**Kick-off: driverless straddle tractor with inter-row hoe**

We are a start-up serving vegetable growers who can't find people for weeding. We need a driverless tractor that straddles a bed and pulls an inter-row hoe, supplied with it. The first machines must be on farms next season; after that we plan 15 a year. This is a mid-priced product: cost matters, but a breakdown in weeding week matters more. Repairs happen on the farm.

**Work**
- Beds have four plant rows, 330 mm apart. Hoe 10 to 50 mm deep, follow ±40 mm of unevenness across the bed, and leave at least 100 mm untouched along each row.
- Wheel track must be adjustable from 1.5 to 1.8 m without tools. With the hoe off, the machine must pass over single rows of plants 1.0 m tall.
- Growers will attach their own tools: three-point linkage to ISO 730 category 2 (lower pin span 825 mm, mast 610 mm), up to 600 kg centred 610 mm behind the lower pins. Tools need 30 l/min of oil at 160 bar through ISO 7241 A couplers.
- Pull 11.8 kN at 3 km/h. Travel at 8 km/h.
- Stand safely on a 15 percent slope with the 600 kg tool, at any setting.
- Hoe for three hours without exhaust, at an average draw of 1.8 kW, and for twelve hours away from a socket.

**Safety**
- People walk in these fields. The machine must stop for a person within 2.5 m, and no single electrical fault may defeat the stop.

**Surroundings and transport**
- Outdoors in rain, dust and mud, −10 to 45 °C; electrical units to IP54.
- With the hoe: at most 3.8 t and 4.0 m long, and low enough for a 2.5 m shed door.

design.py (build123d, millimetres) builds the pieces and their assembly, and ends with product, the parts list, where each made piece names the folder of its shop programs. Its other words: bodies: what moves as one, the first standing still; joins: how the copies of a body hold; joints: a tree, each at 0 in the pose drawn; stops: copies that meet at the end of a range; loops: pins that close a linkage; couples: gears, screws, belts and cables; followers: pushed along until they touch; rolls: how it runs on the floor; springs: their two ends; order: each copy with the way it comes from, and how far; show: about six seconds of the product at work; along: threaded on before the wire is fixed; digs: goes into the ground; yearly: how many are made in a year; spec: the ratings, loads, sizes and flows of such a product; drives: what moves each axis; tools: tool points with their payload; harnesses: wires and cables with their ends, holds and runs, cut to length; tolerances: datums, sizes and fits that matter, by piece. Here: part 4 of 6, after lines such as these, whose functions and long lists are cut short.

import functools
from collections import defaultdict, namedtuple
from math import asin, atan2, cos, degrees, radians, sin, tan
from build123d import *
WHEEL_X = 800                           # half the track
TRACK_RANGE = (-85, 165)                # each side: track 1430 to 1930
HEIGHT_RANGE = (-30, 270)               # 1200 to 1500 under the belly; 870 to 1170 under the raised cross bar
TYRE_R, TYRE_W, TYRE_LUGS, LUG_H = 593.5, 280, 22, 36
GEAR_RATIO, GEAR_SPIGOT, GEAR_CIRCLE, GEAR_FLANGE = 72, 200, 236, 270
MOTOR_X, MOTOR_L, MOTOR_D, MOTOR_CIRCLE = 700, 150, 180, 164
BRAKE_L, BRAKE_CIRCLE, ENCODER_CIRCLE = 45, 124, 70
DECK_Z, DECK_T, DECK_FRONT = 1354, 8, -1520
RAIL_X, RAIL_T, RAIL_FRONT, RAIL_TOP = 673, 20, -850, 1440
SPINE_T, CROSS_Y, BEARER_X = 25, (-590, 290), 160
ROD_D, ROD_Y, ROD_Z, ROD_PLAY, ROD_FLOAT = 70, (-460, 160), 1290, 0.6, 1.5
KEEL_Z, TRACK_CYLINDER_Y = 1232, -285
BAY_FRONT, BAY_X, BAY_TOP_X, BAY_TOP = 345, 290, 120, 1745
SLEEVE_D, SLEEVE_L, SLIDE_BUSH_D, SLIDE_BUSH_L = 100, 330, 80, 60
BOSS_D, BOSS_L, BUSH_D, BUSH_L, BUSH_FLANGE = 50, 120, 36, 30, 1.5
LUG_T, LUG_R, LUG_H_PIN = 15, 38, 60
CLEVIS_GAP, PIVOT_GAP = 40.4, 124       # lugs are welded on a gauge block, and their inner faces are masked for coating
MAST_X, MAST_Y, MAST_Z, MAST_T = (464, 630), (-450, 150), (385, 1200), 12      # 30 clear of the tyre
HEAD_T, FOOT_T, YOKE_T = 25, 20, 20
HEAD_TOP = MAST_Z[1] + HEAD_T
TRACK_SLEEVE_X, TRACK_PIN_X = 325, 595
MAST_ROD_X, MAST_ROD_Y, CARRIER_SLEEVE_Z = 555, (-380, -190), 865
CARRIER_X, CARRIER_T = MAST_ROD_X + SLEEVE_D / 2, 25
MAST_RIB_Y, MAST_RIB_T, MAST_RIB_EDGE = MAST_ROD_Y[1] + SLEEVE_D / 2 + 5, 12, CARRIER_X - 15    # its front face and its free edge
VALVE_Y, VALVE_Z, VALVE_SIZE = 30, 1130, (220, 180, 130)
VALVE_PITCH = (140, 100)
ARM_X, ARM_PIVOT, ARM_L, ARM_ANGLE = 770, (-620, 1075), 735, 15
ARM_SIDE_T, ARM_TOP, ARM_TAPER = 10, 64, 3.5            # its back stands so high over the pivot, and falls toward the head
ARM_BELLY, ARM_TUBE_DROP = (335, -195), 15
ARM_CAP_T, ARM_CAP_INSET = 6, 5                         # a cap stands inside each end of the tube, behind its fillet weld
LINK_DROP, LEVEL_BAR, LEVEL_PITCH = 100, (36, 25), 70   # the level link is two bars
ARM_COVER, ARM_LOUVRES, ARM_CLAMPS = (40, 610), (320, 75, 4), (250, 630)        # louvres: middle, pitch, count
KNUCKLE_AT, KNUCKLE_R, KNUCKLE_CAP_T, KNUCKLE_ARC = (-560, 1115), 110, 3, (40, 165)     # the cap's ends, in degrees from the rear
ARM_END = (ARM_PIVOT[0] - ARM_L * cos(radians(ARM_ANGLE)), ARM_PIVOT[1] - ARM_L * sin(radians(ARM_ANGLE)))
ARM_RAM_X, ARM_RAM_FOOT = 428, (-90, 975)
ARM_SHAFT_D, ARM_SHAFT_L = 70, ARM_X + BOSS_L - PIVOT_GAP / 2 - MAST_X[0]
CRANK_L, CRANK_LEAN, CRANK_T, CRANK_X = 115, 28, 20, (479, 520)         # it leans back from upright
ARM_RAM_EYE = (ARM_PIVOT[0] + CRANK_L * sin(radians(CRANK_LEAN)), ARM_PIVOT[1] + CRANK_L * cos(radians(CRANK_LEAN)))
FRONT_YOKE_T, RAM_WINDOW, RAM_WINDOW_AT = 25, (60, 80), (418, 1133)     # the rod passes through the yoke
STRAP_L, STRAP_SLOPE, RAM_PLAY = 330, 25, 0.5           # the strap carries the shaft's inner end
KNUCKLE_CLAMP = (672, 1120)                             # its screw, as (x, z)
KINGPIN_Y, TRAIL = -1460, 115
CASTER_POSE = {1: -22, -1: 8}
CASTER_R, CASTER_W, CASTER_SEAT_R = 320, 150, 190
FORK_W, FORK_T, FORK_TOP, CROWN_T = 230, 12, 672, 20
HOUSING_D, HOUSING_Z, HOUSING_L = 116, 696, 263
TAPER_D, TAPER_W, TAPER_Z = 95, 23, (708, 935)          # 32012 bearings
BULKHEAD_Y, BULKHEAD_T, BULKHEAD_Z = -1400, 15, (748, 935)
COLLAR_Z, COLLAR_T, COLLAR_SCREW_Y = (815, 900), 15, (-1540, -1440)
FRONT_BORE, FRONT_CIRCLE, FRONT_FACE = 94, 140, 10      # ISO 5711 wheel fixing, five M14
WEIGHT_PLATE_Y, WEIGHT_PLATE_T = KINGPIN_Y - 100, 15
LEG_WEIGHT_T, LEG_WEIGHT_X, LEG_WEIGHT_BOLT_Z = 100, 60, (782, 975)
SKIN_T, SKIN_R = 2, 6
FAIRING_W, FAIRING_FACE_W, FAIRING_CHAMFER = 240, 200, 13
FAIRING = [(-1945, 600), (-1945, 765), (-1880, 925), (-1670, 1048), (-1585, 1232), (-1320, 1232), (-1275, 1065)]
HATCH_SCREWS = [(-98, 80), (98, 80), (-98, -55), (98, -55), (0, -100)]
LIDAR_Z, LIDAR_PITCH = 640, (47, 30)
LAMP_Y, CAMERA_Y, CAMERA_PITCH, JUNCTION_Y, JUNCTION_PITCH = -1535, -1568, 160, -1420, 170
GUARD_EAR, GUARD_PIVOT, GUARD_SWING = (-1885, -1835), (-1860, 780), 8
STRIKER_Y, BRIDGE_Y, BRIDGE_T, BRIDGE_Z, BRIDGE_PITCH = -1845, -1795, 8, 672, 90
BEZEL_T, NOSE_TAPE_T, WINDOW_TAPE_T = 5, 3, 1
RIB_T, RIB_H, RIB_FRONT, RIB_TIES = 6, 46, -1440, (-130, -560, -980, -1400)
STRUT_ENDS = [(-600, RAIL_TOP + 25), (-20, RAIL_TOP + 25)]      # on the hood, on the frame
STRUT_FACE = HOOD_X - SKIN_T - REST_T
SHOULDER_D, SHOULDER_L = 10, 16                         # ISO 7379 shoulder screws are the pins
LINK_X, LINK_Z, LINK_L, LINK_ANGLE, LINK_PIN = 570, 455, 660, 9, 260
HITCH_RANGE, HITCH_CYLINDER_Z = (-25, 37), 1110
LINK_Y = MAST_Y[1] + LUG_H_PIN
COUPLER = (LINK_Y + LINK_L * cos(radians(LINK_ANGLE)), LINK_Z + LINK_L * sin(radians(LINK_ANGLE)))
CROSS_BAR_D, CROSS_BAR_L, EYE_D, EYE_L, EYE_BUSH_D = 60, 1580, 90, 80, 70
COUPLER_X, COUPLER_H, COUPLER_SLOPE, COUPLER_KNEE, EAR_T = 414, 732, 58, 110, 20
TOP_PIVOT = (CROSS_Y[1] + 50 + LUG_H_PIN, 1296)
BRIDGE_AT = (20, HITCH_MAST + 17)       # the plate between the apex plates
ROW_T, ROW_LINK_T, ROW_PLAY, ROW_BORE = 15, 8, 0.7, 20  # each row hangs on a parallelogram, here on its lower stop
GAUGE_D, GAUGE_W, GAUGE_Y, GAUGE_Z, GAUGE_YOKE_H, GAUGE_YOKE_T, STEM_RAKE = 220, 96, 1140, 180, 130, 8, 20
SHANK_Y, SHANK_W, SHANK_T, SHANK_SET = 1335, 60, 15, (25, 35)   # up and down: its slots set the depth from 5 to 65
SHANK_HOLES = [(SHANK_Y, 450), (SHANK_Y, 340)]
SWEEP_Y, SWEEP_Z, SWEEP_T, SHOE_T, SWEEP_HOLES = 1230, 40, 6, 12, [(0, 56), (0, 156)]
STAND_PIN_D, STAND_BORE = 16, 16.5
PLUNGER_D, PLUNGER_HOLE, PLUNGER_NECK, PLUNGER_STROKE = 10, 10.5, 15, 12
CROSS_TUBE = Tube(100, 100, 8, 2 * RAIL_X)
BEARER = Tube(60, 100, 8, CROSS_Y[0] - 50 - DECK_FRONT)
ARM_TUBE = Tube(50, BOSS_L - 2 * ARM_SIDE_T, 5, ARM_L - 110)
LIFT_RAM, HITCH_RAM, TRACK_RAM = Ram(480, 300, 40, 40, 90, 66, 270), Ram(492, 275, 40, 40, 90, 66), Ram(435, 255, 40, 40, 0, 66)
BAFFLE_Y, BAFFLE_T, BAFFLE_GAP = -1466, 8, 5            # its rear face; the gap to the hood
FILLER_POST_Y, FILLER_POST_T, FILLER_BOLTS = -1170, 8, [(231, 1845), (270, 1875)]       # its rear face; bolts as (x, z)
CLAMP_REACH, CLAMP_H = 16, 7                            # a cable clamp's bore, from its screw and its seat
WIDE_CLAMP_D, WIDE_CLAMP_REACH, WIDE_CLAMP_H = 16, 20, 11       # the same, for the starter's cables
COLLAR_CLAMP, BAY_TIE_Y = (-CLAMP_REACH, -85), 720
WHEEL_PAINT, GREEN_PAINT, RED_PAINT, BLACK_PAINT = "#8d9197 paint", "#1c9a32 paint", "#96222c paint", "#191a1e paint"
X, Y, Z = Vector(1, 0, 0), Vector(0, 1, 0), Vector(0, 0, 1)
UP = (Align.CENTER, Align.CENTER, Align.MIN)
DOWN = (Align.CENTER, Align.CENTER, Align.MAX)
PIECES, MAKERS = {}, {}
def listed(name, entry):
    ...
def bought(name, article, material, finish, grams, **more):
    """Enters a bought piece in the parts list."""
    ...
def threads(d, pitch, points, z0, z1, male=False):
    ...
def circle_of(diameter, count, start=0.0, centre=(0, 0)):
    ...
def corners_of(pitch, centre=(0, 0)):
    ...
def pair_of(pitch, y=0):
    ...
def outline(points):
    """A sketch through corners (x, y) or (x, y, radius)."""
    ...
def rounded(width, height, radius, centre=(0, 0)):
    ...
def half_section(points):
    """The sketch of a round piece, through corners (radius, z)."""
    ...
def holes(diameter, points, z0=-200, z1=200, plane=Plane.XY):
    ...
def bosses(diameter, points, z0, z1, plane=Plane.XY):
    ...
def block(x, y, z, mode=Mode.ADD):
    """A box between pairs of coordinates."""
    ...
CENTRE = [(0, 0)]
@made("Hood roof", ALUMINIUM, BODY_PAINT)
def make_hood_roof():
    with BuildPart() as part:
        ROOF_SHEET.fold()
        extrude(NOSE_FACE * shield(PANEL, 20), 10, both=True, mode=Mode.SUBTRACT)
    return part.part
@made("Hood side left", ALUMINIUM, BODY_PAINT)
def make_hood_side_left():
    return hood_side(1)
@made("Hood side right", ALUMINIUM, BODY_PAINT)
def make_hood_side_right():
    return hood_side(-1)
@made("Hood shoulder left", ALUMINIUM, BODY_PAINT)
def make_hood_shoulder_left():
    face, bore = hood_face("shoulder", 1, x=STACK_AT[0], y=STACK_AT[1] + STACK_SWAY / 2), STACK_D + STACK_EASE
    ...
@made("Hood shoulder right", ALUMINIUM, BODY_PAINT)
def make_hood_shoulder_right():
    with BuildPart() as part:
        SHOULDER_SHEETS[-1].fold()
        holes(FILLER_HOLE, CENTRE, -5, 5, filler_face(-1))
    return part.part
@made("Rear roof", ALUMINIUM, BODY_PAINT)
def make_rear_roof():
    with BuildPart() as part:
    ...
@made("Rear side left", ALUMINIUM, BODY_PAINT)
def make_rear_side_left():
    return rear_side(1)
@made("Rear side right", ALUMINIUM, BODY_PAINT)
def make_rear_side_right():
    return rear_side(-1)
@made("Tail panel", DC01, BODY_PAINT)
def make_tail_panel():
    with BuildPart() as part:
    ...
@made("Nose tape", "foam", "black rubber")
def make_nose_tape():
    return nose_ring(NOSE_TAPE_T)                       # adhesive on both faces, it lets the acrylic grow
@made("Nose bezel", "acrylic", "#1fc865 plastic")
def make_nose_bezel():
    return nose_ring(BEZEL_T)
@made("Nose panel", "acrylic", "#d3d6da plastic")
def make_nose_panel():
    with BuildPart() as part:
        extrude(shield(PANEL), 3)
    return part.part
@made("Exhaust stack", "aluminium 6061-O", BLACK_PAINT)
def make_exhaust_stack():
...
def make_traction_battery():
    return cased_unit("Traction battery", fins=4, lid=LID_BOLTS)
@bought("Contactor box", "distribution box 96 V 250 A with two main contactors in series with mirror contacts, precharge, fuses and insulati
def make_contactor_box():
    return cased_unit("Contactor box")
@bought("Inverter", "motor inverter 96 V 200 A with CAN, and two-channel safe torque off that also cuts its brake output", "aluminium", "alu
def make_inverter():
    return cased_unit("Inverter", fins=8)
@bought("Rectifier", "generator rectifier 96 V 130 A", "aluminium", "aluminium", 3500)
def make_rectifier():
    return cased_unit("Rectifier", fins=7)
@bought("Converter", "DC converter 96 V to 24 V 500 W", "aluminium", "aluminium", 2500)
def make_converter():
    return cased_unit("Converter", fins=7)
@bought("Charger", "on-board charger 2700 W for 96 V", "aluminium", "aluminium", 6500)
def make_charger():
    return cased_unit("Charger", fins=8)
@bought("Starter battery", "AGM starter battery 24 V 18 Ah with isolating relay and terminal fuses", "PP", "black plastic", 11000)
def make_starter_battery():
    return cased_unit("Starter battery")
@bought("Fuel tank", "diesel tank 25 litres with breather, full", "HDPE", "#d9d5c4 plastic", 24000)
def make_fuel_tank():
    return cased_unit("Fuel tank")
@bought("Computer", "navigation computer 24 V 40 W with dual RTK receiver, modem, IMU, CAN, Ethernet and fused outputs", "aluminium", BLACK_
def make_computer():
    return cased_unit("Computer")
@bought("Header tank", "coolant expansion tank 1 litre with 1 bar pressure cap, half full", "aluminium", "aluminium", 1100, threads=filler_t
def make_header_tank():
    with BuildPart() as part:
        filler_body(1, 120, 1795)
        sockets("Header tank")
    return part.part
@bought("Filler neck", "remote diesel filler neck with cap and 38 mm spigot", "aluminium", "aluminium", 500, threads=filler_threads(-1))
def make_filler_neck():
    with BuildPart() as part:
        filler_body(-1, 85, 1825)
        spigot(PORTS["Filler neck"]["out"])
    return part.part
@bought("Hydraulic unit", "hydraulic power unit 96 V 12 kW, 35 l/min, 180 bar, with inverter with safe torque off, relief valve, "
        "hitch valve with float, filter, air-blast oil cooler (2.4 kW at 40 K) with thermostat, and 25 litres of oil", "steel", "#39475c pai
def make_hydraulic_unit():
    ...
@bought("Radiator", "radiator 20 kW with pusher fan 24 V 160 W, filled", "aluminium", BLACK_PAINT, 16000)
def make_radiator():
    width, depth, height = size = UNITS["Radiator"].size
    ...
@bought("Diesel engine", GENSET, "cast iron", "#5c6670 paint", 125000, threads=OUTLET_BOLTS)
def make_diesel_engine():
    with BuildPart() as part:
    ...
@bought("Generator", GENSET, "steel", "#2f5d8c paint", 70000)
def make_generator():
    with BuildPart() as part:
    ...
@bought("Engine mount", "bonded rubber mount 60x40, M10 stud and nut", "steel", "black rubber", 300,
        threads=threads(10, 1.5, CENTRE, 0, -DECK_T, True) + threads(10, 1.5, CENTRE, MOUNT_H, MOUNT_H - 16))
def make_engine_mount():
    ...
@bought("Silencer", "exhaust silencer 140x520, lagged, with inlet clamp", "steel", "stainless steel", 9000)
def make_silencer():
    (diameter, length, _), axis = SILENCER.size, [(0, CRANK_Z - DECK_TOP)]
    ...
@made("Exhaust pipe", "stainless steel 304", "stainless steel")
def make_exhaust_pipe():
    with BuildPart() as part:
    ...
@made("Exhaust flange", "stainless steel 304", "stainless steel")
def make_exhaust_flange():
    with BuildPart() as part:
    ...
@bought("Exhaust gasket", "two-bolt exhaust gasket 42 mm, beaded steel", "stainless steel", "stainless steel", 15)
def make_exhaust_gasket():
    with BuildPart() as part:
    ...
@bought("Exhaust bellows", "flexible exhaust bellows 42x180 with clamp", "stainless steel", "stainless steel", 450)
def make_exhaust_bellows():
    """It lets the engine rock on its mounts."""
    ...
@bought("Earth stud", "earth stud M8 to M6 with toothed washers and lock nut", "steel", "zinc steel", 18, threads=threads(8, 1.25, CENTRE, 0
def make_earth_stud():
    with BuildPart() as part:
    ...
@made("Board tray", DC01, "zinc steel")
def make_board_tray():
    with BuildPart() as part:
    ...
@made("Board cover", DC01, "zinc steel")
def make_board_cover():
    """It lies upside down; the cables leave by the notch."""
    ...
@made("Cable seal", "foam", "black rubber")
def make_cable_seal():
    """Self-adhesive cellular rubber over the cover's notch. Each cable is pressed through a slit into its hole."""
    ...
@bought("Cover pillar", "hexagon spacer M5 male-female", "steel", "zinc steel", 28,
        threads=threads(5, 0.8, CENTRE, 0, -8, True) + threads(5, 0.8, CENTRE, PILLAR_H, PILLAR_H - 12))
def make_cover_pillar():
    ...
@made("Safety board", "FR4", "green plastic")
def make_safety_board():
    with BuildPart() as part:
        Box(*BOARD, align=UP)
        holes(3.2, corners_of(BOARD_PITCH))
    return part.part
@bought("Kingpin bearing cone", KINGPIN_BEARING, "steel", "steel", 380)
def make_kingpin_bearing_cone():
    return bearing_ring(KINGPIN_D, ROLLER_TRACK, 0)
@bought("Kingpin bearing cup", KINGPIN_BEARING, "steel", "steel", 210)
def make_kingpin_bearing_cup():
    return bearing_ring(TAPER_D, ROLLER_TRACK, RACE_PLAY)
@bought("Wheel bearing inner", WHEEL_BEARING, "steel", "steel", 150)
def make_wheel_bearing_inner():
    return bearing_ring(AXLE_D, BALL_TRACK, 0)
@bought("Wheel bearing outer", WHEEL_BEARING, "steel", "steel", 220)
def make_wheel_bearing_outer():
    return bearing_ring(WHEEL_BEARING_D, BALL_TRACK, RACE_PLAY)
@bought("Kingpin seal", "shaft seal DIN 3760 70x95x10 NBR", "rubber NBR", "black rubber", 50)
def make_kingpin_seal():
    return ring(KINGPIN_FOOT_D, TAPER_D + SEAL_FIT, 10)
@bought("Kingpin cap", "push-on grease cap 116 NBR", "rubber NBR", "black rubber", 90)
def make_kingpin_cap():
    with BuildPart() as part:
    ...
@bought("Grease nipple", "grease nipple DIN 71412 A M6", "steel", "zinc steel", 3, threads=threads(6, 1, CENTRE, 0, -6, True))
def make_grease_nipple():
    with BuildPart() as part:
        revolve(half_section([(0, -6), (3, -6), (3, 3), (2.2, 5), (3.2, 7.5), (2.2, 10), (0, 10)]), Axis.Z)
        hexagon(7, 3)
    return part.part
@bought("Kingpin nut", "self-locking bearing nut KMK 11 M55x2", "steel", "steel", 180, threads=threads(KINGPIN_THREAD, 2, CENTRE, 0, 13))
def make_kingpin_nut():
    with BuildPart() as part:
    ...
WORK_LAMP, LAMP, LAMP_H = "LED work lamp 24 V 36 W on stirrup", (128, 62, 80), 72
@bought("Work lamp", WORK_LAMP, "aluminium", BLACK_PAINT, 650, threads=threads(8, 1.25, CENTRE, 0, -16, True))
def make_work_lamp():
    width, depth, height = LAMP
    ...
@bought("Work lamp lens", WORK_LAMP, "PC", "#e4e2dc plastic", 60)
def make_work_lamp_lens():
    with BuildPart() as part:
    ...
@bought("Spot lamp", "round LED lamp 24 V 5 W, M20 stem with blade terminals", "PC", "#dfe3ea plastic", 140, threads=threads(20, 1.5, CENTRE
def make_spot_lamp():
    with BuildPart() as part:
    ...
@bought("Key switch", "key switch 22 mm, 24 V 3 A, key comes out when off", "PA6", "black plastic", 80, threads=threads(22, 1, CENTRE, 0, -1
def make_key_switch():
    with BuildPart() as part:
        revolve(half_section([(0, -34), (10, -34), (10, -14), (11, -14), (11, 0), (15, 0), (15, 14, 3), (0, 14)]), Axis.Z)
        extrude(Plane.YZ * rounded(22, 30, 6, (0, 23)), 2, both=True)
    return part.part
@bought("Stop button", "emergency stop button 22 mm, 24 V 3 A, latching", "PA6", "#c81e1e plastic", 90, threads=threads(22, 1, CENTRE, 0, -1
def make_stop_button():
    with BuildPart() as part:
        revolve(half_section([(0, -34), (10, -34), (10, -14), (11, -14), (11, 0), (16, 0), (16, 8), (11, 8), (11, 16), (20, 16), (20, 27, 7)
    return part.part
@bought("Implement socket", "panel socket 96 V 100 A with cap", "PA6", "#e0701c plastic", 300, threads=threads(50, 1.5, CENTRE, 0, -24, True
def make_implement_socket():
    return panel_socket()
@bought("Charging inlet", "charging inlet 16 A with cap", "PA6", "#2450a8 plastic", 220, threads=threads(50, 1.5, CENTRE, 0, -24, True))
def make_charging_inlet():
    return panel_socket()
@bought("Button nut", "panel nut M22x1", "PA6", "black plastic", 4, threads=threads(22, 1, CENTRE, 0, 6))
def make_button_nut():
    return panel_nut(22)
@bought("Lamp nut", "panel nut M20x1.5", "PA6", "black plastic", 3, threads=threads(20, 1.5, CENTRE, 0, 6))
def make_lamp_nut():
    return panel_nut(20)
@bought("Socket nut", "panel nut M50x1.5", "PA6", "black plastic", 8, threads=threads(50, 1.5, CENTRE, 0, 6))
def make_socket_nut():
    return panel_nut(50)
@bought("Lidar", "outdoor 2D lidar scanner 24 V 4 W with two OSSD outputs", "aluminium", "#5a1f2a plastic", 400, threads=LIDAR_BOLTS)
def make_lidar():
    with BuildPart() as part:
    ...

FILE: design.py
@bought("Camera", "row-following camera 24 V 5 W on bracket", "aluminium", BLACK_PAINT, 600, threads=threads(5, 0.8, pair_of(CAMERA_PITCH), 0, -12))
def make_camera():
    with BuildPart() as part:
        extrude(rounded(CAMERA_PITCH + 20, 18, 4), -12)
        block((-40, 40), (-9, 9), (-45, -12))
        extrude(Plane.XZ.offset(-24) * rounded(90, 80, 8, (0, -85)), 48)
        bosses(40, [(0, -92)], 24, 38, Plane.XZ)
        holes(5, pair_of(CAMERA_PITCH))
        sockets("Camera")
    return part.part


@bought("Leg junction", "sealed CAN I/O module 24 V with Ethernet switch, four fused M12 ports and safety relay outputs", "PA6", "#d8b420 plastic", 500, threads=threads(5, 0.8, pair_of(JUNCTION_PITCH), 0, -12))
def make_leg_junction():
    with BuildPart() as part:
        extrude(rounded(JUNCTION_PITCH + 20, 90, 10), -30)
        holes(5, pair_of(JUNCTION_PITCH), -12, 0)
        sockets("Leg junction")
    return part.part


SWITCH_TIP, SWITCH_TAIL, SWITCH_REACH = 40, 25, 18      # the plunger rests on the striker, and opens the contacts in the guard's first degree
BUMP_SWITCH = "plunger safety switch M18x1, 24 V 3 A, two positive-opening contacts, opens at 1.5 mm, 17 mm travel, with lock nut"


@bought("Bump switch", BUMP_SWITCH, "brass", "nickel", 80, threads=threads(18, 1, CENTRE, SWITCH_TAIL, -SWITCH_TIP, True))
def make_bump_switch():
    with BuildPart() as part:
        bosses(18, CENTRE, -SWITCH_TIP, SWITCH_TAIL)
        hexagon(24, 4)
        holes(8.06, CENTRE, -SWITCH_TIP, 33 - SWITCH_TIP)
    return part.part


@bought("Bump plunger", BUMP_SWITCH, "stainless steel", "stainless steel", 12)
def make_bump_plunger():
    tip = -SWITCH_TIP - SWITCH_REACH
    with BuildPart() as part:
        revolve(half_section([(0, tip), (4, tip, 3), (4, 16 - SWITCH_TIP), (0, 16 - SWITCH_TIP)]), Axis.Z)
    return part.part


ROOF_STEM = threads(20, 1, CENTRE, 0, -8, True)


@bought("GNSS antenna", "low-profile RTK GNSS antenna, M20 stem", "ASA", "white plastic", 200, threads=ROOF_STEM)
def make_gnss_antenna():
    with BuildPart() as part:
        revolve(half_section([(0, -8), (10, -8), (10, 0), (42, 0), (40, 16, 9), (0, 16)]), Axis.Z)
    return part.part


@bought("Beacon", "LED beacon 24 V 6 W, M20 stem", "PC", "#8f2a26 plastic", 250, threads=ROOF_STEM)
def make_beacon():
    with BuildPart() as part:
        revolve(half_section([(0, -8), (10, -8), (10, 0), (43, 0), (43, 18), (40, 18), (38, 85, 14), (0, 85)]), Axis.Z)
    return part.part


@bought("Radio receiver", "remote control receiver with radio stop, 24 V 3 W, M20 stem", "PA6", "black plastic", 900, threads=ROOF_STEM)
def make_radio_receiver():
    with BuildPart() as part:
        Cylinder(10, 8, align=DOWN)
        Cylinder(18, 22, align=UP)
        extrude(Plane.XZ * rounded(150, 95, 12, (0, 68)), 30, both=True)
        bosses(16, pair_of(90), 6, 22)
    return part.part


GLAND_H, GLAND_THREAD = 26, threads(32, 1.5, CENTRE, 0, -DECK_T - 2, True)


def gland(bore):
    with BuildPart() as part:
        hexagon(36, 6)
        Cylinder(17, GLAND_H, align=UP)
        Cylinder(16, DECK_T + 2, align=DOWN)
        holes(bore, CENTRE)
    return part.part


@bought("Bundle gland", "cable gland M32x1.5 with multi-hole insert", "PA6", "black plastic", 30, threads=GLAND_THREAD)
def make_bundle_gland():
    return gland(23)


@bought("Cable gland", "cable gland M32x1.5 with split insert", "PA6", "black plastic", 35, threads=GLAND_THREAD)
def make_cable_gland():
    return gland(9.2)


@bought("Bulkhead union", "bulkhead union ISO 8434-1 15L, M22x1.5, 315 bar", "steel", "zinc steel", 130, threads=threads(22, 1.5, CENTRE, 0, -DECK_T - 4, True))
def make_bulkhead_union():
    with BuildPart() as part:
        hexagon(27, 12)
        Cylinder(11, DECK_T + 4, align=DOWN)
        sockets("Bulkhead union")
    return part.part


@bought("Wide cable clamp", "rubber-lined cable clamp 16 mm, one screw", "PA6", "black plastic", 14)
def make_wide_cable_clamp():
    with BuildPart() as part:
        block((-8, 8), (-11, 11), (0, 2 * WIDE_CLAMP_H))
        block((-8, 8), (-WIDE_CLAMP_REACH - 8, 0), (0, 4))
        holes(WIDE_CLAMP_D, [(0, WIDE_CLAMP_H)], plane=Plane.YZ)
        holes(5.5, [(0, -WIDE_CLAMP_REACH)])
    return part.part


@bought("Cable clamp", "cable clamp 9 mm, one screw", "PA6", "black plastic", 6)
def make_cable_clamp():
    with BuildPart() as part:
        block((-7, 7), (-7, 7), (0, 13.5))
        block((-7, 7), (-24, 0), (0, 4))
        holes(9.2, [(0, CLAMP_H)], plane=Plane.YZ)
        holes(5.5, [(0, -CLAMP_REACH)])
    return part.part


PLUNGER = "spring index plunger M16x1.5, pin 10, stroke 12"


@bought("Index plunger", PLUNGER, "stainless steel", "stainless steel", 45, threads=threads(16, 1.5, CENTRE, 0, -PLUNGER_NECK, True))
def make_index_plunger():
    with BuildPart() as part:
        hexagon(19, 18)
        Cylinder(8, PLUNGER_NECK, align=DOWN)
        holes(PLUNGER_D + 0.06, CENTRE)
    return part.part


@bought("Index pin", PLUNGER, "stainless steel", "black plastic", 45)
def make_index_pin():
    r, tip = PLUNGER_D / 2, -PLUNGER_NECK - PLUNGER_STROKE
    with BuildPart() as part:
        revolve(half_section([(0, tip), (r - 1, tip), (r, tip + 1), (r, 18), (9, 18), (9, 30), (15, 32), (15, 40, 4), (0, 40)]), Axis.Z)
    return part.part


def shoulder_screw(shoulder, thread, tail, head, height, key):
    with BuildPart() as part:
        Cylinder(head / 2, height, align=UP)
        Cylinder(shoulder / 2, SHOULDER_L, align=DOWN)
        Cylinder(thread / 2, SHOULDER_L + tail, align=DOWN)
        extrude(Plane.XY.offset(height) * outline(circle_of(key / cos(radians(30)), 6)), 1 - key, mode=Mode.SUBTRACT)
    return part.part


@bought("Shoulder screw M8, thread lock", "shoulder screw ISO 7379 10x16, M8", "steel", "zinc steel", 25,
        threads=threads(8, 1.25, CENTRE, -SHOULDER_L, -SHOULDER_L - 13, True))
def make_shoulder_screw_m8():
    return shoulder_screw(SHOULDER_D, 8, 13, 16, 7, 5)


@bought("Shoulder screw M12, thread lock", "shoulder screw ISO 7379 16x16, M12", "steel", "zinc steel", 75,
        threads=threads(12, 1.75, CENTRE, -SHOULDER_L, -SHOULDER_L - 18, True))
def make_shoulder_screw_m12():
    return shoulder_screw(STAND_PIN_D, 12, 18, 24, 11, 8)


# ---------------------------------------------------------------- standard fasteners

ACROSS_FLATS = {8: 13, 10: 16, 12: 18, 14: 21, 16: 24, 20: 30, 24: 36}
HEX_HEAD = {8: 5.3, 10: 6.4, 12: 7.5, 14: 8.8, 16: 10, 20: 12.5}
NUT_H = {"ISO4032": {8: 6.8, 16: 14.8}, "ISO4035": {16: 8, 24: 12}}
SUNK_HEAD = 2.24                        # times the diameter
DOME_HEAD = {3: (5.6, 2.4, 1.5), 4.2: (8, 3.1, 2), 5: (9.5, 2.75, 3), 8: (14, 4.4, 5)}      # across, high, recess
THREAD_LOCKED = ("ISO4017", "ISO10642", "ISO4762", "ISO7380", "ISO4032", "ISO4035")
FASTENER_NAMES = {"ISO4017": "Hex bolt", "ISO4762": "Cap screw", "ISO7380": "Button screw", "ISO7045": "Pan screw", "TAPPING": "Tapping screw",
                  "ISO4032": "Nut", "ISO4035": "Thin nut", "STANDOFF": "Standoff", "ISO10642": "Countersunk screw"}


def hexagon(across, height):
    extrude(outline(circle_of(across / cos(radians(30)), 6)), height)


def make_fastener(article):
    standard, size = article.split()
    d, length = [*map(float, size.lstrip("M").split("x")), 0][:2]
    with BuildPart() as part:
        if standard in NUT_H:
            hexagon(ACROSS_FLATS[d], NUT_H[standard][d])
            holes(d, CENTRE)
        elif standard == "STANDOFF":
            Cylinder(2.1, length, align=UP)
            holes(d, CENTRE)
        else:
            Cylinder(d / 2, length, align=DOWN)
            if standard == "ISO4017":
                hexagon(ACROSS_FLATS[d], HEX_HEAD[d])
            elif standard == "ISO10642":
                Cone(d / 2, SUNK_HEAD * d / 2, (SUNK_HEAD - 1) * d / 2, align=DOWN)
                extrude(outline(circle_of(0.625 * d / cos(radians(30)), 6)), -0.4 * d, mode=Mode.SUBTRACT)
            else:
                across, high, key = (1.5 * d + 1, d, 0.75 * d) if standard == "ISO4762" else DOME_HEAD[d]
                crown = across / 2 - 0.4 if standard == "ISO4762" else across / 4
                revolve(half_section([(0, 0), (across / 2, 0), (across / 2, high * (0.9 if standard == "ISO4762" else 0.3)), (crown, high), (0, high)]), Axis.Z)
                extrude(Plane.XY.offset(high) * outline(circle_of(key / cos(radians(30)), 6)), -high / 2, mode=Mode.SUBTRACT)
    return part.part

def fastener(article):
    """Enters a standard part in the parts list, and gives its name."""
    standard, size = article.split()
    name = f"{FASTENER_NAMES[standard]} {size}" + (", thread lock" if standard in THREAD_LOCKED else "")
    if name not in PIECES:
        listed(name, {"bought": article, "finish": "zinc steel"})(functools.partial(make_fastener, article))
    return name


# ---------------------------------------------------------------- where the copies stand, and the order in which they are fitted

PLACES, BODIES, JOINS, JOINTS, LOOPS, COUPLES, DRIVES, STOPS, SPRINGS = defaultdict(list), defaultdict(list), [], [], [], [], [], [], []
FOLLOWERS, DIGS = [], []
SIDES = {1: "left", -1: "right"}
WIRED = {}                              # the copies that cables and hoses reach


def at(origin, z=Z, x=None):
    return Plane(origin, x_dir=x, z_dir=z)


def lengthwise(x, y=0, z=0):
    """The place of a plate that is drawn in (y, z)."""
    return at((x, y, z), X, Y)


def outward(side, x, y, z):
    """A place on either side with z pointing outward and y up."""
    return at((side * x, y, z), X * side, Y * side)


def spots(plane, points, z=0):
    return [at(plane.from_local_coords((x, y, z)), plane.z_dir, plane.x_dir) for x, y in points]


def behind(plane, depth):
    return at(plane.origin - plane.z_dir * depth, -plane.z_dir, plane.x_dir)


def shifted(plane, by):
    return at(plane.origin + by, plane.z_dir, plane.x_dir)


class Kit:
    """A sub-assembly: its copies belong to `body` unless they name another."""

    def __init__(self, name, body):
        self.name, self.body, self.steps = name, body, []

    def step(self, names, way, travel):
        """`way` is where they come from, or a list of moves from their place outward."""
        route = {} if way is None else {"path": way} if isinstance(way, list) else {"from": way.normalized(), "travel": travel}
        self.steps.append({"put": names, **route})
        return names

    def copy(self, piece, plane, body=None):
        PLACES[piece].append(plane)
        name = f"{piece}-{len(PLACES[piece])}"
        BODIES[body or self.body].append(name)
        return name

    def put(self, piece, plane, way=None, travel=60, to=(), join="weld", body=None):
        name, = self.step([self.copy(piece, plane, body)], way, travel)
        JOINS.extend([name, other, join] for other in to)
        return name

    def unit(self, parts, way=None, travel=60):
        """Copies that go in together, such as the parts of a bought unit; each (piece, place, body)."""
        return self.step([self.copy(*part) for part in parts], way, travel)

    def take(self, kit, way=None, travel=300):
        self.steps.append({"group": kit.name, "steps": kit.steps})
        self.step(["@" + kit.name], way, travel)

    def fasten(self, article, plane, points=CENTRE, z=0, body=None, travel=None, path=None):
        piece, length = fastener(article), float([*article.split("x"), 0][1])
        names = [self.copy(piece, spot, body) for spot in spots(plane, points, z)]
        return self.step(names, path or plane.z_dir, travel or (length + 2 if length > 3 else 16))

    def pin(self, piece, middle, way, body=None, room=2):
        """A shoulder pin pushed in from `way`, and its nut; one without a head has two."""
        pin = PINS[piece]
        head = at(Vector(middle) + way * pin.grip / 2, -way)
        self.put(piece, head, way, pin.grip + PIN_TAIL + room, body=body)
        for seat in [head.offset(pin.grip)] + ([] if pin.head else [at(head.origin, way)]):
            self.fasten(f"ISO4035 M{pin.thread}x{PIN_PITCH}", seat, body=body, travel=PIN_TAIL + room)

    def hitch_pin(self, piece, middle, way):
        """A hitch pin pushed in from `way`, and its linch pin from above. It is free to turn in its holes."""
        pin, body = HITCH_PINS[piece], piece.lower()
        head = at(Vector(middle) + way * pin.grip / 2, -way, Z)
        name, hole = self.put(piece, head, way, pin.grip + LINCH_TAIL + 2, body=body), head.offset(pin.grip + LINCH_AT)
        self.put("Linch pin", hole, [Z * 50, -way * 190, Y * 450], to=[name], join="clamp", body=body)
        joint(body, "hinge", "hoe", body, middle, way)

    def bush(self, piece, holder, length):
        """A bush pressed into each end of a sleeve or boss."""
        plane = place_of(holder)
        for way in (plane.z_dir, -plane.z_dir):
            self.put(piece, at(plane.origin + way * length / 2, way), way, 65, [holder], "press")

    def lugs(self, middle, away, axis, gap, to):
        """Two lugs that stand `away` from their base."""
        for k in (1, -1):
            self.put("Lug", at(Vector(middle) + axis * k * (gap + LUG_T) / 2, axis, away), away, 30, to)

    def ram(self, pieces, foot, eye, pin_axis, bodies, way, travel=None):
        along = Vector(eye) - Vector(foot)
        return self.unit([(piece, at(end, along, pin_axis), body) for piece, end, body in zip(pieces, (foot, eye), bodies)], way, travel)

    def clamp(self, screw, up, along, piece="Cable clamp", reach=CLAMP_REACH):
        """A cable clamp and its screw; the cable runs `along`, on the screw's left."""
        seat = at(Vector(screw) + up.cross(along) * reach, up, along)
        name = self.put(piece, seat, up, 30)
        self.fasten("ISO7380 M5x10", seat, [(0, -reach)], 4, travel=30)
        return name

    def plunger(self, name, seat, on):
        """An index plunger on a joint of its own. Gives its pin, and the setting that frees what it locks."""
        _, pin = self.unit([("Index plunger", seat, on), ("Index pin", seat, name)], seat.z_dir, 40)
        joint(name, "slide", on, name, seat.origin, seat.z_dir, (0, PLUNGER_STROKE))
        return pin, {name: PLUNGER_STROKE}

    def panel_mount(self, piece, face, nut):
        name = self.put(piece, face, face.z_dir, 40)
        self.put(nut, behind(face, SKIN_T), -face.z_dir, 36)
        return name


def place_of(copy):
    piece, _, number = copy.rpartition("-")
    return PLACES[piece][int(number) - 1]


def joint(name, kind, on, moves, point, axis, span=None, **more):
    JOINTS.append({"name": name, "type": kind, "on": on, "moves": moves, "at": Vector(point), "axis": axis, **({"range": span} if span else {}), **more})


def stance_slide(name, side, upper, lower, point, way, span):
    """The chain starts on the ground: it climbs from the left wheel carrier to the frame, and goes down on the right."""
    joint(name, "slide", *((lower, upper) if side > 0 else (upper, lower)), point, way * -side, span)


def drive(name, by, rated, peak, speed, **more):
    DRIVES.append({"joint": name, "by": by, "rated": rated, "peak": peak, "speed": speed, "brake": True, **more})


def swinging_ram(name, on, pushes, foot, eye, swing, stroke):
    """The joints of a cylinder that is pinned at both ends."""
    joint(f"{name} swing", "hinge", on, f"{name} barrel", foot, X, swing)
    joint(f"{name} stroke", "slide", f"{name} barrel", f"{name} rod", foot, (eye - foot).normalized(), stroke)
    LOOPS.append({"between": [f"{name} rod", pushes], "at": eye, "axis": X})
    return f"{name} barrel", f"{name} rod"


def main_frame():
    kit = Kit("main frame", "frame")
    deck = kit.put("Deck", at((0, 0, DECK_Z), Z, X))
    spine = kit.put("Spine", lengthwise(0), -Z, to=[deck])
    for side in SIDES:
        kit.lugs((side * (SPINE_T / 2 + LUG_H_PIN), TRACK_CYLINDER_Y, HEAD_TOP + LUG_H_PIN), X * side, Y, CLEVIS_GAP, [spine])
    tubes = [kit.put("Cross tube", at((-RAIL_X, y, DECK_Z - CROSS_TUBE.h / 2), Z, X), -Z, 130, [deck, spine]) for y in CROSS_Y]
    kit.lugs((0, *TOP_PIVOT), Y, X, PIVOT_GAP, tubes[1:])
    rails = []
    for side in SIDES:
        kit.put("Engine bearer", at((side * BEARER_X, DECK_FRONT, DECK_Z - BEARER.h / 2), Z, Y), -Z, 110, [deck, tubes[0]])
        rails.append(kit.put("Side rail", lengthwise(side * (RAIL_X + RAIL_T / 2)), X * side, to=[deck, *tubes]))
        kit.put("Strut lug", outward(side, STRUT_FACE, *STRUT_ENDS[1]), Z, to=rails[-1:])
        kit.put("Filler post", at((0, FILLER_POST_Y - FILLER_POST_T / 2, 0), -Y * side, X * side), Z, to=[deck])
    wall = kit.put("Bay wall", at((0, BAY_FRONT, 0), -Y, X), Z, to=[deck])
    bay = kit.put("Hitch bay", Plane.XY, Y, to=[deck, wall])
    kit.put("Tail panel", Plane.XY, Y, to=[deck, bay, *rails])
    skirt = kit.put("Baffle skirt", at((0, DECK_FRONT, 0), -Y, X), -Y, to=[deck])
    kit.put("Latch lug", lengthwise(RIB_T / 2 + 2), -Y, to=[skirt])
    kit.put("Radiator baffle", at((0, BAFFLE_Y, 0), -Y, X), Z, to=[deck])
    return kit


def wheel_carrier(side):
    name = SIDES[side]
    body, wheel, rotor = f"carrier {name}", f"drive wheel {name}", f"rotor {name}"
    kit = Kit(f"wheel carrier {name}", body)
    plate = kit.put("Carrier plate", lengthwise(side * (CARRIER_X + CARRIER_T / 2), 0, TYRE_R))
    top = Vector(side * HEIGHT_PIN[0], *HEIGHT_PIN[1:])
    eye = top - Z * (LIFT_RAM.closed - HEIGHT_RANGE[0])
    kit.lugs(eye, -X * side, Y, CLEVIS_GAP, [plate])
    for sleeve in [kit.put("Slide sleeve", at((side * MAST_ROD_X, y, CARRIER_SLEEVE_Z)), -X * side, to=[plate]) for y in MAST_ROD_Y]:
        kit.bush("Slide bush", sleeve, SLEEVE_L)
    ram = kit.ram(("Lift barrel", "Lift rod"), top, eye, -Y * side, (f"side {name}", body), -X * side, 110)
    kit.pin("Clevis pin", eye, -Y)
    flange, face = outward(side, GEAR_X, 0, TYRE_R), outward(side, MOTOR_X, 0, TYRE_R)
    _, hub, sun = kit.unit([("Gearbox spindle", flange), ("Gearbox hub", flange, wheel), ("Gearbox sun", flange, rotor)], X * side)
    kit.fasten("ISO4017 M16x50", behind(flange, CARRIER_T), GEAR_BOLTS)
    motor = kit.unit([("Motor stator", face), ("Motor rotor", face, rotor)], -X * side, 150)
    kit.fasten("ISO4762 M8x170", behind(face, MOTOR_L), MOTOR_BOLTS)
    brake, _ = kit.unit([("Brake", face.offset(-MOTOR_L)), ("Brake hub", face.offset(-MOTOR_L), rotor)], -X * side, 160)
    kit.fasten("ISO4762 M6x55", behind(face, MOTOR_L + BRAKE_L), [(x, -y) for x, y in BRAKE_BOLTS])
    encoder = kit.put("Encoder", face.offset(-MOTOR_L - BRAKE_L), -X * side)
    kit.fasten("ISO4762 M4x10", behind(face, MOTOR_L + BRAKE_L + 3), ENCODER_BOLTS)
    stance_slide(f"height {name}", side, f"side {name}", body, (side * MAST_ROD_X, MAST_ROD_Y[1], CARRIER_SLEEVE_Z), -Z, HEIGHT_RANGE)
    joint(wheel, "hinge", body, wheel, (side * WHEEL_X, 0, TYRE_R), X)
    joint(rotor, "hinge", body, rotor, face.origin, X)
    COUPLES.append({"follows": rotor, "drive": wheel, "ratio": -GEAR_RATIO, "between": [sun, hub], "unit": True})
    drive(wheel, motor, 3400, 5000, 250)
    drive(f"height {name}", ram[::-side], 30000, 37000, 20)
    WIRED.update({("motor", side): motor[0], ("brake", side): brake, ("encoder", side): encoder, ("height", side): ram[0]})
    return kit, top


def side_frame(side):
    name, out = SIDES[side], X * side
    kit = Kit(f"side frame {name}", f"side {name}")
    stance_slide(f"track {name}", side, "frame", kit.body, (side * TRACK_SLEEVE_X, ROD_Y[0], ROD_Z), out, TRACK_RANGE)
    head = kit.put("Mast head", at((0, 0, HEAD_TOP - HEAD_T / 2), Z * side, out))
    foot = Vector(side * TRACK_PIN_X, TRACK_CYLINDER_Y, HEAD_TOP + LUG_H_PIN)
    kit.lugs(foot, Z, Y, CLEVIS_GAP, [head])
    kit.lugs((side * HEIGHT_PIN[0], *HEIGHT_PIN[1:]), -Z, Y, CLEVIS_GAP, [head])
    upright = kit.put(f"Mast {name}", Plane.XY, -Z, 120, [head])
    sole = kit.put("Mast foot", at((0, 0, MAST_Z[0] - FOOT_T / 2), Z * side, out), -Z, to=[upright])
    yokes, sleeves = [], []
    for piece, y, rod, way in zip(("Front yoke", "Yoke"), (KNUCKLE_BACK + FRONT_YOKE_T / 2, ROD_Y[1]), ROD_Y, (-Y, Y)):
        pair = Kit(f"{piece.lower()} and sleeve {name}", kit.body)      # welded first, while the torch reaches both seams
        yokes.append(pair.put(piece, at((0, y, 0), -Y * side, out), to=[upright, head]))
        sleeves.append(pair.put("Slide sleeve", at((side * TRACK_SLEEVE_X, rod, ROD_Z), X), Z, to=yokes[-1:]))
        kit.take(pair, way, 60)
    kit.lugs((side * LINK_X, LINK_Y, LINK_Z), Y, X, PIVOT_GAP, [upright])
    kit.lugs((side * LINK_X, LINK_Y + YOKE_T, HITCH_CYLINDER_Z), Y, X, CLEVIS_GAP, yokes[1:])
    cheeks = [kit.put(piece, lengthwise(side * (ARM_X + k * (PIVOT_GAP + LUG_T) / 2)), -Y, to=yokes[:1])
              for piece, k in (("Inner cheek", -1), ("Outer cheek", 1))]
    kit.put("Knuckle cap", at((side * ARM_X, *KNUCKLE_AT), X, Y.rotate(Axis.X, KNUCKLE_ARC[0])), Z, 90, cheeks)
    kit.put("Shaft strap", at((side * (MAST_X[0] - LUG_T / 2), *ARM_PIVOT), X, Y.rotate(Axis.X, -STRAP_SLOPE)), -out, to=[upright])
    stay = kit.put("Ram stay", lengthwise(side * CRANK_X[1]), out, 130, [upright])
    kit.put("Ram boss", lengthwise(side * RAM_BOSS_X, *ARM_RAM_FOOT), -out, 90, [upright, stay])
    kit.put("Mast rib", at((0, MAST_RIB_Y + MAST_RIB_T / 2, 0), -Y * side, out), out, 180, [upright, head, sole, stay])
    for sleeve in sleeves:
        kit.bush("Slide bush", sleeve, SLEEVE_L)
    WIRED["knuckle clamp", side] = kit.clamp((side * KNUCKLE_CLAMP[0], KNUCKLE_BACK, KNUCKLE_CLAMP[1]), -Y, X)
    carrier, top = wheel_carrier(side)
    kit.take(carrier, out)
    kit.pin("Clevis pin", top, Y)
    for y in MAST_ROD_Y:
        kit.put("Mast rod", at((side * MAST_ROD_X, y, MAST_Z[0])), Z, MAST_ROD_L + 10)
        kit.fasten("ISO4017 M20x50", at((side * MAST_ROD_X, y, MAST_Z[0] - FOOT_T), -Z))
    seat = outward(side, MAST_X[0], VALVE_Y, VALVE_Z)
    WIRED["valves", side] = kit.put(f"Valve block {name}", seat, -out)
    kit.fasten("ISO4762 M8x140", behind(seat, VALVE_SIZE[2]), corners_of(VALVE_PITCH))
    eye = Vector(side * (SPINE_T / 2 + LUG_H_PIN), foot.Y, foot.Z)
    ram = kit.ram(("Track barrel", "Track piston rod"), foot, eye, Y, (kit.body, "frame"), Z, 90)
    kit.pin("Clevis pin", foot, Y)
    drive(f"track {name}", ram[::side], 20000, 37000, 20)
    WIRED["track", side] = ram[0]
    return kit, eye


def caster_fork(side):
    name, base = SIDES[side], at((side * WHEEL_X, KINGPIN_Y, 0), Z, X.rotate(Axis.Z, CASTER_POSE[side]))
    out, back = base.x_dir * side, base.y_dir
    kit, wheel = Kit(f"fork {name}", f"caster {name}"), Kit(f"wheel and hub {name}", f"front wheel {name}")
    middle = at(base.from_local_coords((0, TRAIL, CASTER_R)), out, back * side)
    halves = [kit.put("Fork half left", base)]
    halves += [kit.put("Fork half right", base, -base.x_dir, to=halves)]
    crown = kit.put("Fork crown", base.offset(FORK_TOP), Z, to=halves)
    kingpin = kit.put("Kingpin", base.offset(KINGPIN_Z), Z, to=halves)
    JOINS.append([kingpin, crown, "press"])
    seal = kit.put("Kingpin seal", base.offset(HOUSING_Z + 1), Z, 300, body=f"head {name}")
    kit.put("Kingpin bearing cone", base.offset(TAPER_Z[0]), Z, 300, [kingpin], "press")
    hub = wheel.put("Front hub", middle)
    axle = wheel.put("Front axle", middle, out, 170, body=kit.body)
    for way in (out, -out):
        seat = at(middle.origin + way * AXLE_COLLAR, way)
        inner, outer = wheel.unit([("Wheel bearing inner", seat, kit.body), ("Wheel bearing outer", seat)], way, 80)
        JOINS.extend([[inner, axle, "press"], [outer, hub, "press"]])
    tyre, _ = wheel.unit([("Caster tyre", middle), ("Caster rim", middle)], out, 200)
    wheel.fasten("ISO4017 M14x25", middle, circle_of(FRONT_CIRCLE, 5), FRONT_FACE + 6)
    for way in (out, -out):
        wheel.put("Axle boss", at(middle.origin + way * AXLE_L / 2, -way, back), way, body=kit.body)
    kit.take(wheel, -Z, 400)
    for way in (out, -out):
        blade = at(middle.origin + way * FORK_W / 2, way, back)
        kit.fasten("ISO4017 M12x25", blade, AXLE_BOLTS)
        kit.fasten("ISO4017 M16x40", blade)
    joint(f"swivel {name}", "hinge", f"head {name}", kit.body, base.offset(TAPER_Z[0]).origin, Z)
    joint(wheel.body, "hinge", kit.body, wheel.body, middle.origin, base.x_dir)
    WIRED["front tyre", side] = tyre
    return kit, seal


def caster_head(side):
    name = SIDES[side]
    kit, base = Kit(f"caster head {name}", f"head {name}"), at((side * WHEEL_X, KINGPIN_Y, 0), Z, X)
    housing = kit.put("Kingpin housing", base.offset(HOUSING_Z + HOUSING_L / 2))
    collars = [kit.put("Head collar", base.offset(z), Z, 200, [housing]) for z in COLLAR_Z]
    wall = kit.put("Head bulkhead", at((side * WHEEL_X, BULKHEAD_Y + BULKHEAD_T / 2, sum(BULKHEAD_Z) / 2), Y, X), Y, to=collars)
    for k in (1, -1):
        kit.put("Head cheek", lengthwise(side * ARM_X + k * (PIVOT_GAP + LUG_T) / 2), Y, to=[wall])
    plate = at((side * WHEEL_X, WEIGHT_PLATE_Y, 0), -Y, X)
    kit.put("Weight plate", plate, -Y, to=collars)
    for k in (1, -1):
        kit.put("Leg weight", lengthwise(side * WHEEL_X + k * LEG_WEIGHT_X), -Y)
        kit.fasten("ISO4017 M16x40", behind(plate, 0), [(k * LEG_WEIGHT_X, -z) for z in LEG_WEIGHT_BOLT_Z], travel=41)
    upper = behind(base, -TAPER_Z[1] - TAPER_W)
    for seat in (base.offset(TAPER_Z[0]), upper):       # back to back
        kit.put("Kingpin bearing cup", seat, -seat.z_dir, to=[housing], join="press")
    fork, seal = caster_fork(side)
    kit.take(fork, -Z)
    JOINS.append([seal, housing, "press"])
    kit.put("Kingpin bearing cone", upper, Z, body=fork.body)
    kit.put("Kingpin nut", base.offset(TAPER_Z[1] + TAPER_W), Z, body=fork.body)
    kit.put("Kingpin cap", base.offset(HOUSING_Z + HOUSING_L), Z, to=[housing], join="press")
    kit.put("Grease nipple", at(place_of(housing).from_local_coords(GREASE_TAPS[2][0][0]), X), X)
    WIRED["head clamp", side] = kit.clamp(base.from_local_coords((*COLLAR_CLAMP, COLLAR_Z[1] + COLLAR_T / 2)), Z, -Y)
    return kit


def fairing(side):
    name, out, over = SIDES[side], X * side, X * side * WHEEL_X
    kit, guard = Kit(f"fairing {name}", f"head {name}"), Kit(f"guard and striker {name}", f"guard {name}")
    front = kit.put("Fairing front", shifted(Plane.XY, over))
    walls = [kit.put(piece, lengthwise(over.X + way.X * (FAIRING_W + SKIN_T) / 2), way, to=[front])
             for piece, way in (("Fairing inner side", -out), ("Fairing outer side", out))]
    bridge = at((over.X, BRIDGE_Y + BRIDGE_T / 2, BRIDGE_Z), Y, X)
    kit.put("Switch bridge", bridge, -Z, to=walls)
    window = behind(shifted(WINDOW_FACE, over), SKIN_T)
    tape = kit.put("Window tape", window, window.z_dir, 30, [front], "glue")
    kit.put("Camera window", window.offset(WINDOW_TAPE_T), window.z_dir, 30, [tape], "glue")
    top = at((over.X, 0, FAIRING_TOP), Z, X)
    lamp = shifted(top, Y * LAMP_Y)
    WIRED["lamp", side], _ = kit.unit([("Work lamp", lamp), ("Work lamp lens", at(lamp.origin + (0, -LAMP[1] / 2, LAMP_H), -Y, X))], Z)
    kit.fasten("ISO4032 M8", behind(lamp, SKIN_T))
    for piece, y, pitch in (("Camera", CAMERA_Y, CAMERA_PITCH), ("Leg junction", JUNCTION_Y, JUNCTION_PITCH)):
        WIRED[piece, side] = kit.put(piece, shifted(top, Vector(0, y, -SKIN_T)), -Z, 100)
        kit.fasten("ISO7380 M5x10", top, pair_of(pitch, y))
    WIRED["stop", side] = kit.panel_mount("Stop button", shifted(BACK_FACE, over), "Button nut")

    flap = guard.put("Bump guard", shifted(Plane.XY, over))
    striker = at((over.X, STRIKER_Y - BRIDGE_T / 2, BRIDGE_Z), Y, X)
    anvil = guard.put("Guard striker", striker, Y, to=[flap])
    guard.put("Guard rod", lengthwise(over.X, *GUARD_PIVOT), X, FAIRING_W + 5, body=kit.body)
    seat = Vector(over.X - BRIDGE_PITCH / 2, STRIKER_Y, BRIDGE_Z)
    guard.fasten("ISO4017 M8x20", at(seat - Y * BRIDGE_T, -Y))
    spring = guard.put("Guard spring", at(seat, Y), Y)
    stops = [kit.put("Guard rod", lengthwise(over.X, *place), -Z, 160) for place in GUARD_RODS[1:]]
    face = at((over.X, FAIRING[0][0], LIDAR_Z), -Y, X)
    WIRED["Lidar", side] = kit.put("Lidar", at(face.origin + Y * SKIN_T, Z, X), -Z, 100)
    kit.fasten("ISO7380 M5x10", face, corners_of(LIDAR_PITCH))
    kit.take(guard, -Z, 250)
    for k in (1, -1):
        kit.fasten("ISO7380 M5x10", at(over + X * k * (FAIRING_W / 2 + SKIN_T), X * k, Y * k), [(k * y, z) for y, z in GUARD_RODS])
    kit.fasten("ISO4017 M8x20", bridge, [(-BRIDGE_PITCH / 2, 0)], BRIDGE_T / 2)
    nut = spots(bridge, [(BRIDGE_PITCH / 2, 0)], BRIDGE_T / 2)[0]
    WIRED["switch", side], plunger = kit.unit([("Bump switch", nut), ("Bump plunger", nut, f"bump plunger {name}")], Y, 70)
    joint(f"bump plunger {name}", "slide", kit.body, f"bump plunger {name}", nut.origin, Y, (0, SWITCH_REACH - 1))
    FOLLOWERS.append({"joint": f"bump plunger {name}", "between": [plunger, anvil], "toward": -1})
    hatch = shifted(HATCH_FACE, over)
    kit.put("Hatch", hatch, hatch.z_dir)
    kit.fasten("TAPPING 4.2x9.5", hatch, HATCH_SCREWS, SKIN_T)
    joint(guard.body, "hinge", kit.body, guard.body, (over.X, *GUARD_PIVOT), X, (0, GUARD_SWING))
    STOPS.extend({"joint": guard.body, "at": angle, "between": [flap, rod]} for angle, rod in zip((0, GUARD_SWING), stops))
    SPRINGS.append({"copy": spring, "from": [guard.body, seat], "to": [kit.body, seat + Y * SPRING["fitted_length"]]})
    return kit


def arm_swing(lift):
    """How far the arm turns down to raise the body by `lift`."""
    return degrees(asin(sin(radians(ARM_ANGLE)) + lift / ARM_L)) - ARM_ANGLE


def fit_front_leg(robot, side):
    name, out, on = SIDES[side], X * side, f"side {SIDES[side]}"
    root, tip = (Vector(side * ARM_X, *p) for p in (ARM_PIVOT, ARM_END))
    frame, drop = at(root, -X, tip - root), -Z * LINK_DROP
    arm, link = Kit(f"arm weldment {name}", f"arm {name}"), Kit(f"link weldment {name}", f"level link {name}")
    tube = arm.put("Arm tube", spots(frame, [((ARM_L - ARM_TUBE.length) / 2, -ARM_TUBE_DROP)])[0])
    for k in (1, -1):
        seat = frame.from_local_coords((ARM_L / 2 + k * (ARM_TUBE.length / 2 - ARM_CAP_INSET), -ARM_TUBE_DROP))
        arm.put("Arm tube cap", at(seat, -frame.x_dir * k, frame.y_dir), frame.x_dir * k, to=[tube])
    plates = [arm.put("Arm side", shifted(frame, way * (BOSS_L - ARM_SIDE_T) / 2), way, to=[tube]) for way in (X, -X)]
    middle, (foot, eye) = root - out * (ARM_SHAFT_L - BOSS_L) / 2, (Vector(side * ARM_RAM_X, *p) for p in (ARM_RAM_FOOT, ARM_RAM_EYE))
    shaft, boss = arm.put("Arm shaft", at(middle, X), -out, 130, plates), arm.put("Pivot boss", at(tip, X), X, 130, plates)
    cranks = [arm.put("Arm crank", at((side * x, *ARM_PIVOT), X, Y.rotate(Axis.X, -CRANK_LEAN)), -out, 80, [shaft]) for x in reversed(CRANK_X)]
    arm.put("Ram boss", lengthwise(side * RAM_BOSS_X, *ARM_RAM_EYE), -out, 90, cranks)
    arm.bush("Pivot bush", shaft, ARM_SHAFT_L)
    arm.bush("Pivot bush", boss, BOSS_L)
    bar = link.put("Level link", shifted(frame, drop - X * LEVEL_PITCH / 2))
    ends = [link.put("Pivot boss", at(end + drop, X), X, 90, [bar]) for end in (root, tip)]
    link.put("Level link", shifted(frame, drop + X * LEVEL_PITCH / 2), X, to=ends)
    for boss in ends:
        link.bush("Pivot bush", boss, BOSS_L)
    back = at(root + frame.y_dir * (ARM_TUBE.w / 2 - ARM_TUBE_DROP), frame.y_dir, frame.x_dir)
    WIRED["arm clamps", side] = [arm.clamp(back.from_local_coords((x, -CLAMP_REACH)), back.z_dir, back.x_dir) for x in ARM_CLAMPS]
    WIRED["arm cover", side] = Plane(frame.location * ARM_BACK.location)

    span = (-ARM_ANGLE, round(arm_swing(HEIGHT_RANGE[1]), 1))
    joint(arm.body, "hinge", on, arm.body, root, X, span)
    joint(f"head {name}", "hinge", arm.body, f"head {name}", tip, X, (-span[1], -span[0]))
    joint(link.body, "hinge", on, link.body, root + drop, X, span)
    LOOPS.append({"between": [link.body, f"head {name}"], "at": tip + drop, "axis": X})
    robot.take(arm, frame.x_dir, 160)
    robot.pin("Shaft pin", middle, out, on)
    robot.take(link, -frame.y_dir, 200)
    robot.pin("Pivot pin", root + drop, out, on)
    bodies = swinging_ram(f"arm cylinder {name}", on, arm.body, foot, eye, (-3, 3), (-33, 49))
    ram = robot.ram(("Arm barrel", "Arm rod"), foot, eye, X, bodies, [-out * 19, (foot - eye).normalized() * 170, -out * 150])
    for end, body in ((foot, on), (eye, arm.body)):
        robot.pin("Arm pin", end + out * RAM_BOSS_L / 2, -out, body)
    robot.take(caster_head(side), -Y, 150)
    for end in (tip, tip + drop):
        robot.pin("Pivot pin", end, -out, f"head {name}", 60)
    drive(arm.body, ram, 3500, 4400, 2)                 # the cylinder pushes, at 140 and 180 bar, on its shortest lever of 107
    WIRED["arm", side] = ram[0]


def fit_hitch(robot):
    bar_at, apex_at, pivot = Vector(0, *COUPLER), Vector(0, *COUPLER_TOP), Vector(0, *TOP_PIVOT)
    kit = Kit("coupler and lower links", "hoe")
    bridge = kit.put("Coupler bridge", at(bar_at + (0, *BRIDGE_AT), Y, X))
    kit.put("Coupler tongue", lengthwise(0, *COUPLER), Y, to=[bridge])
    for side in SIDES:
        rise = Vector(-side * cos(radians(COUPLER_SLOPE)), 0, sin(radians(COUPLER_SLOPE)))
        apex = kit.put("Coupler apex", lengthwise(side * (PIVOT_GAP + LUG_T) / 2, *COUPLER), X * side, to=[bridge])
        leg = kit.put("Coupler leg", at(bar_at + (side * COUPLER_X, 0, COUPLER_KNEE), Y * side, rise), X * side, to=[apex])
        kit.put("Coupler ear", lengthwise(side * (COUPLER_X + EAR_T / 2), *COUPLER), X * side, to=[leg])
    kit.put("Cross bar", at(bar_at, X), X, CROSS_BAR_L)
    kit.fasten("ISO4017 M12x30", at(bar_at - Y * (CROSS_BAR_D / 2 + 30), -Y, X), pair_of(2 * COUPLER_X + EAR_T))
    for side, name in SIDES.items():
        link = Kit(f"lower link weldment {name}", f"lower link {name}")
        root, end = Vector(side * LINK_X, LINK_Y, LINK_Z), bar_at + X * side * LINK_X
        first = link.put("Lower link side", at(root - X * (CLEVIS_GAP + LUG_T) / 2, X, end - root))
        boss, eye = link.put("Pivot boss", at(root, X), X, to=[first]), link.put("Link eye", at(end, X), X, to=[first])
        link.put("Lower link side", at(root + X * (CLEVIS_GAP + LUG_T) / 2, X, end - root), X, to=[boss, eye])
        link.bush("Pivot bush", boss, BOSS_L)
        link.put("Eye bush", at(end, X), X, 90, [eye], "press")
        kit.take(link, X * side)
        joint(f"hitch {name}", "hinge", f"side {name}", link.body, root, X, HITCH_RANGE)
        LOOPS.append({"between": ["hoe", link.body], "type": "slot", "at": end, "along": X})     # a bush that turns and slides on the bar
    robot.take(kit, Y, 120)
    for side, name in SIDES.items():
        on, root = f"side {name}", Vector(side * LINK_X, LINK_Y, LINK_Z)
        foot = Vector(side * LINK_X, LINK_Y + YOKE_T, HITCH_CYLINDER_Z)
        eye = root + Vector(0, cos(radians(LINK_ANGLE)), sin(radians(LINK_ANGLE))) * LINK_PIN
        robot.pin("Pivot pin", root, X * side, on)
        bodies = swinging_ram(f"hitch cylinder {name}", on, f"lower link {name}", foot, eye, (-6, 2), (-165, 105))
        ram = robot.ram(("Hitch barrel", "Hitch rod"), foot, eye, -X, bodies, [Y * 150, Z * 100, X * side * 400])
        robot.pin("Clevis pin", foot, X * side, on)
        robot.pin("Clevis pin", eye, X * side, f"lower link {name}")
        drive(f"hitch {name}", ram, 5000, 7500, 15)
        WIRED["hitch", side] = ram[0]
    top = Kit("top link weldment", "top link")
    frame = at(pivot, X, apex_at - pivot)
    web = top.put("Top link web", at((pivot + apex_at) / 2, frame.y_dir, frame.x_dir))
    plates = [top.put("Top link side", shifted(frame, way * (TOP_LINK_GAP + TOP_LINK_T) / 2), way, to=[web]) for way in (X, -X)]
    for boss in [top.put("Pivot boss", at(end, X), X, 110, plates) for end in (pivot, apex_at)]:
        top.bush("Pivot bush", boss, BOSS_L)
    robot.take(top, frame.x_dir, TOP_LINK_L + 150)
    robot.pin("Pivot pin", pivot, X)
    robot.pin("Pivot pin", apex_at, X, "hoe")
    joint("top link", "hinge", "frame", "top link", pivot, X, (-40, 58))
    joint("coupler", "hinge", "top link", "hoe", apex_at, X, (-60, 48))


def row_carrier(number, x):
    """Gauge wheel and sweep, which rise and fall together. The shank stands on the row's middle, x."""
    kit, tine, wheel = Kit(f"wheel and sweep {number}", f"row {number}"), Kit(f"tine {number}", f"row {number}"), f"gauge wheel {number}"
    axle = at((x + (SHANK_T + ROW_T) / 2, GAUGE_Y, GAUGE_Z), X)
    plate = kit.put("Row carrier", lengthwise(axle.origin.X))
    stem = kit.put("Row stem", at(axle.origin + Z * GAUGE_YOKE_H, X, Z.rotate(Axis.X, -STEM_RAKE)), -Y, to=[plate])
    half = kit.put("Gauge wheel arm", at(axle.origin, Z, X), -Z, to=[stem])
    kit.put("Gauge wheel arm", at(axle.origin, Z, -X), -Z, to=[stem, half])
    kit.unit([("Gauge axle", axle), ("Gauge wheel", axle, wheel)], -Z, 150)
    for way in (X, -X):
        kit.fasten("ISO4017 M12x25", at(axle.origin, way), z=GAUGE_GAP / 2 + GAUGE_YOKE_T)
    sole = at((x, SWEEP_Y, SWEEP_Z), Z, X)
    shank = tine.put("Shank", lengthwise(x))
    tine.put("Shank shoe", sole.offset(SWEEP_T), -Z, to=[shank])
    tine.put("Sweep", sole, -Z)
    tine.fasten("ISO10642 M8x20", behind(sole, (SUNK_HEAD * 8 - SWEEP_SINK) / 2), [(across, -along) for across, along in SWEEP_HOLES])
    DIGS.extend(name for step in tine.steps for name in step["put"])
    kit.take(tine, -X, 40)
    kit.fasten("ISO4017 M16x30", at((x - SHANK_T / 2, 0, 0), -X, -Y), [(-y, z) for y, z in SHANK_HOLES])
    joint(wheel, "hinge", kit.body, wheel, axle.origin, X)
    return kit, plate
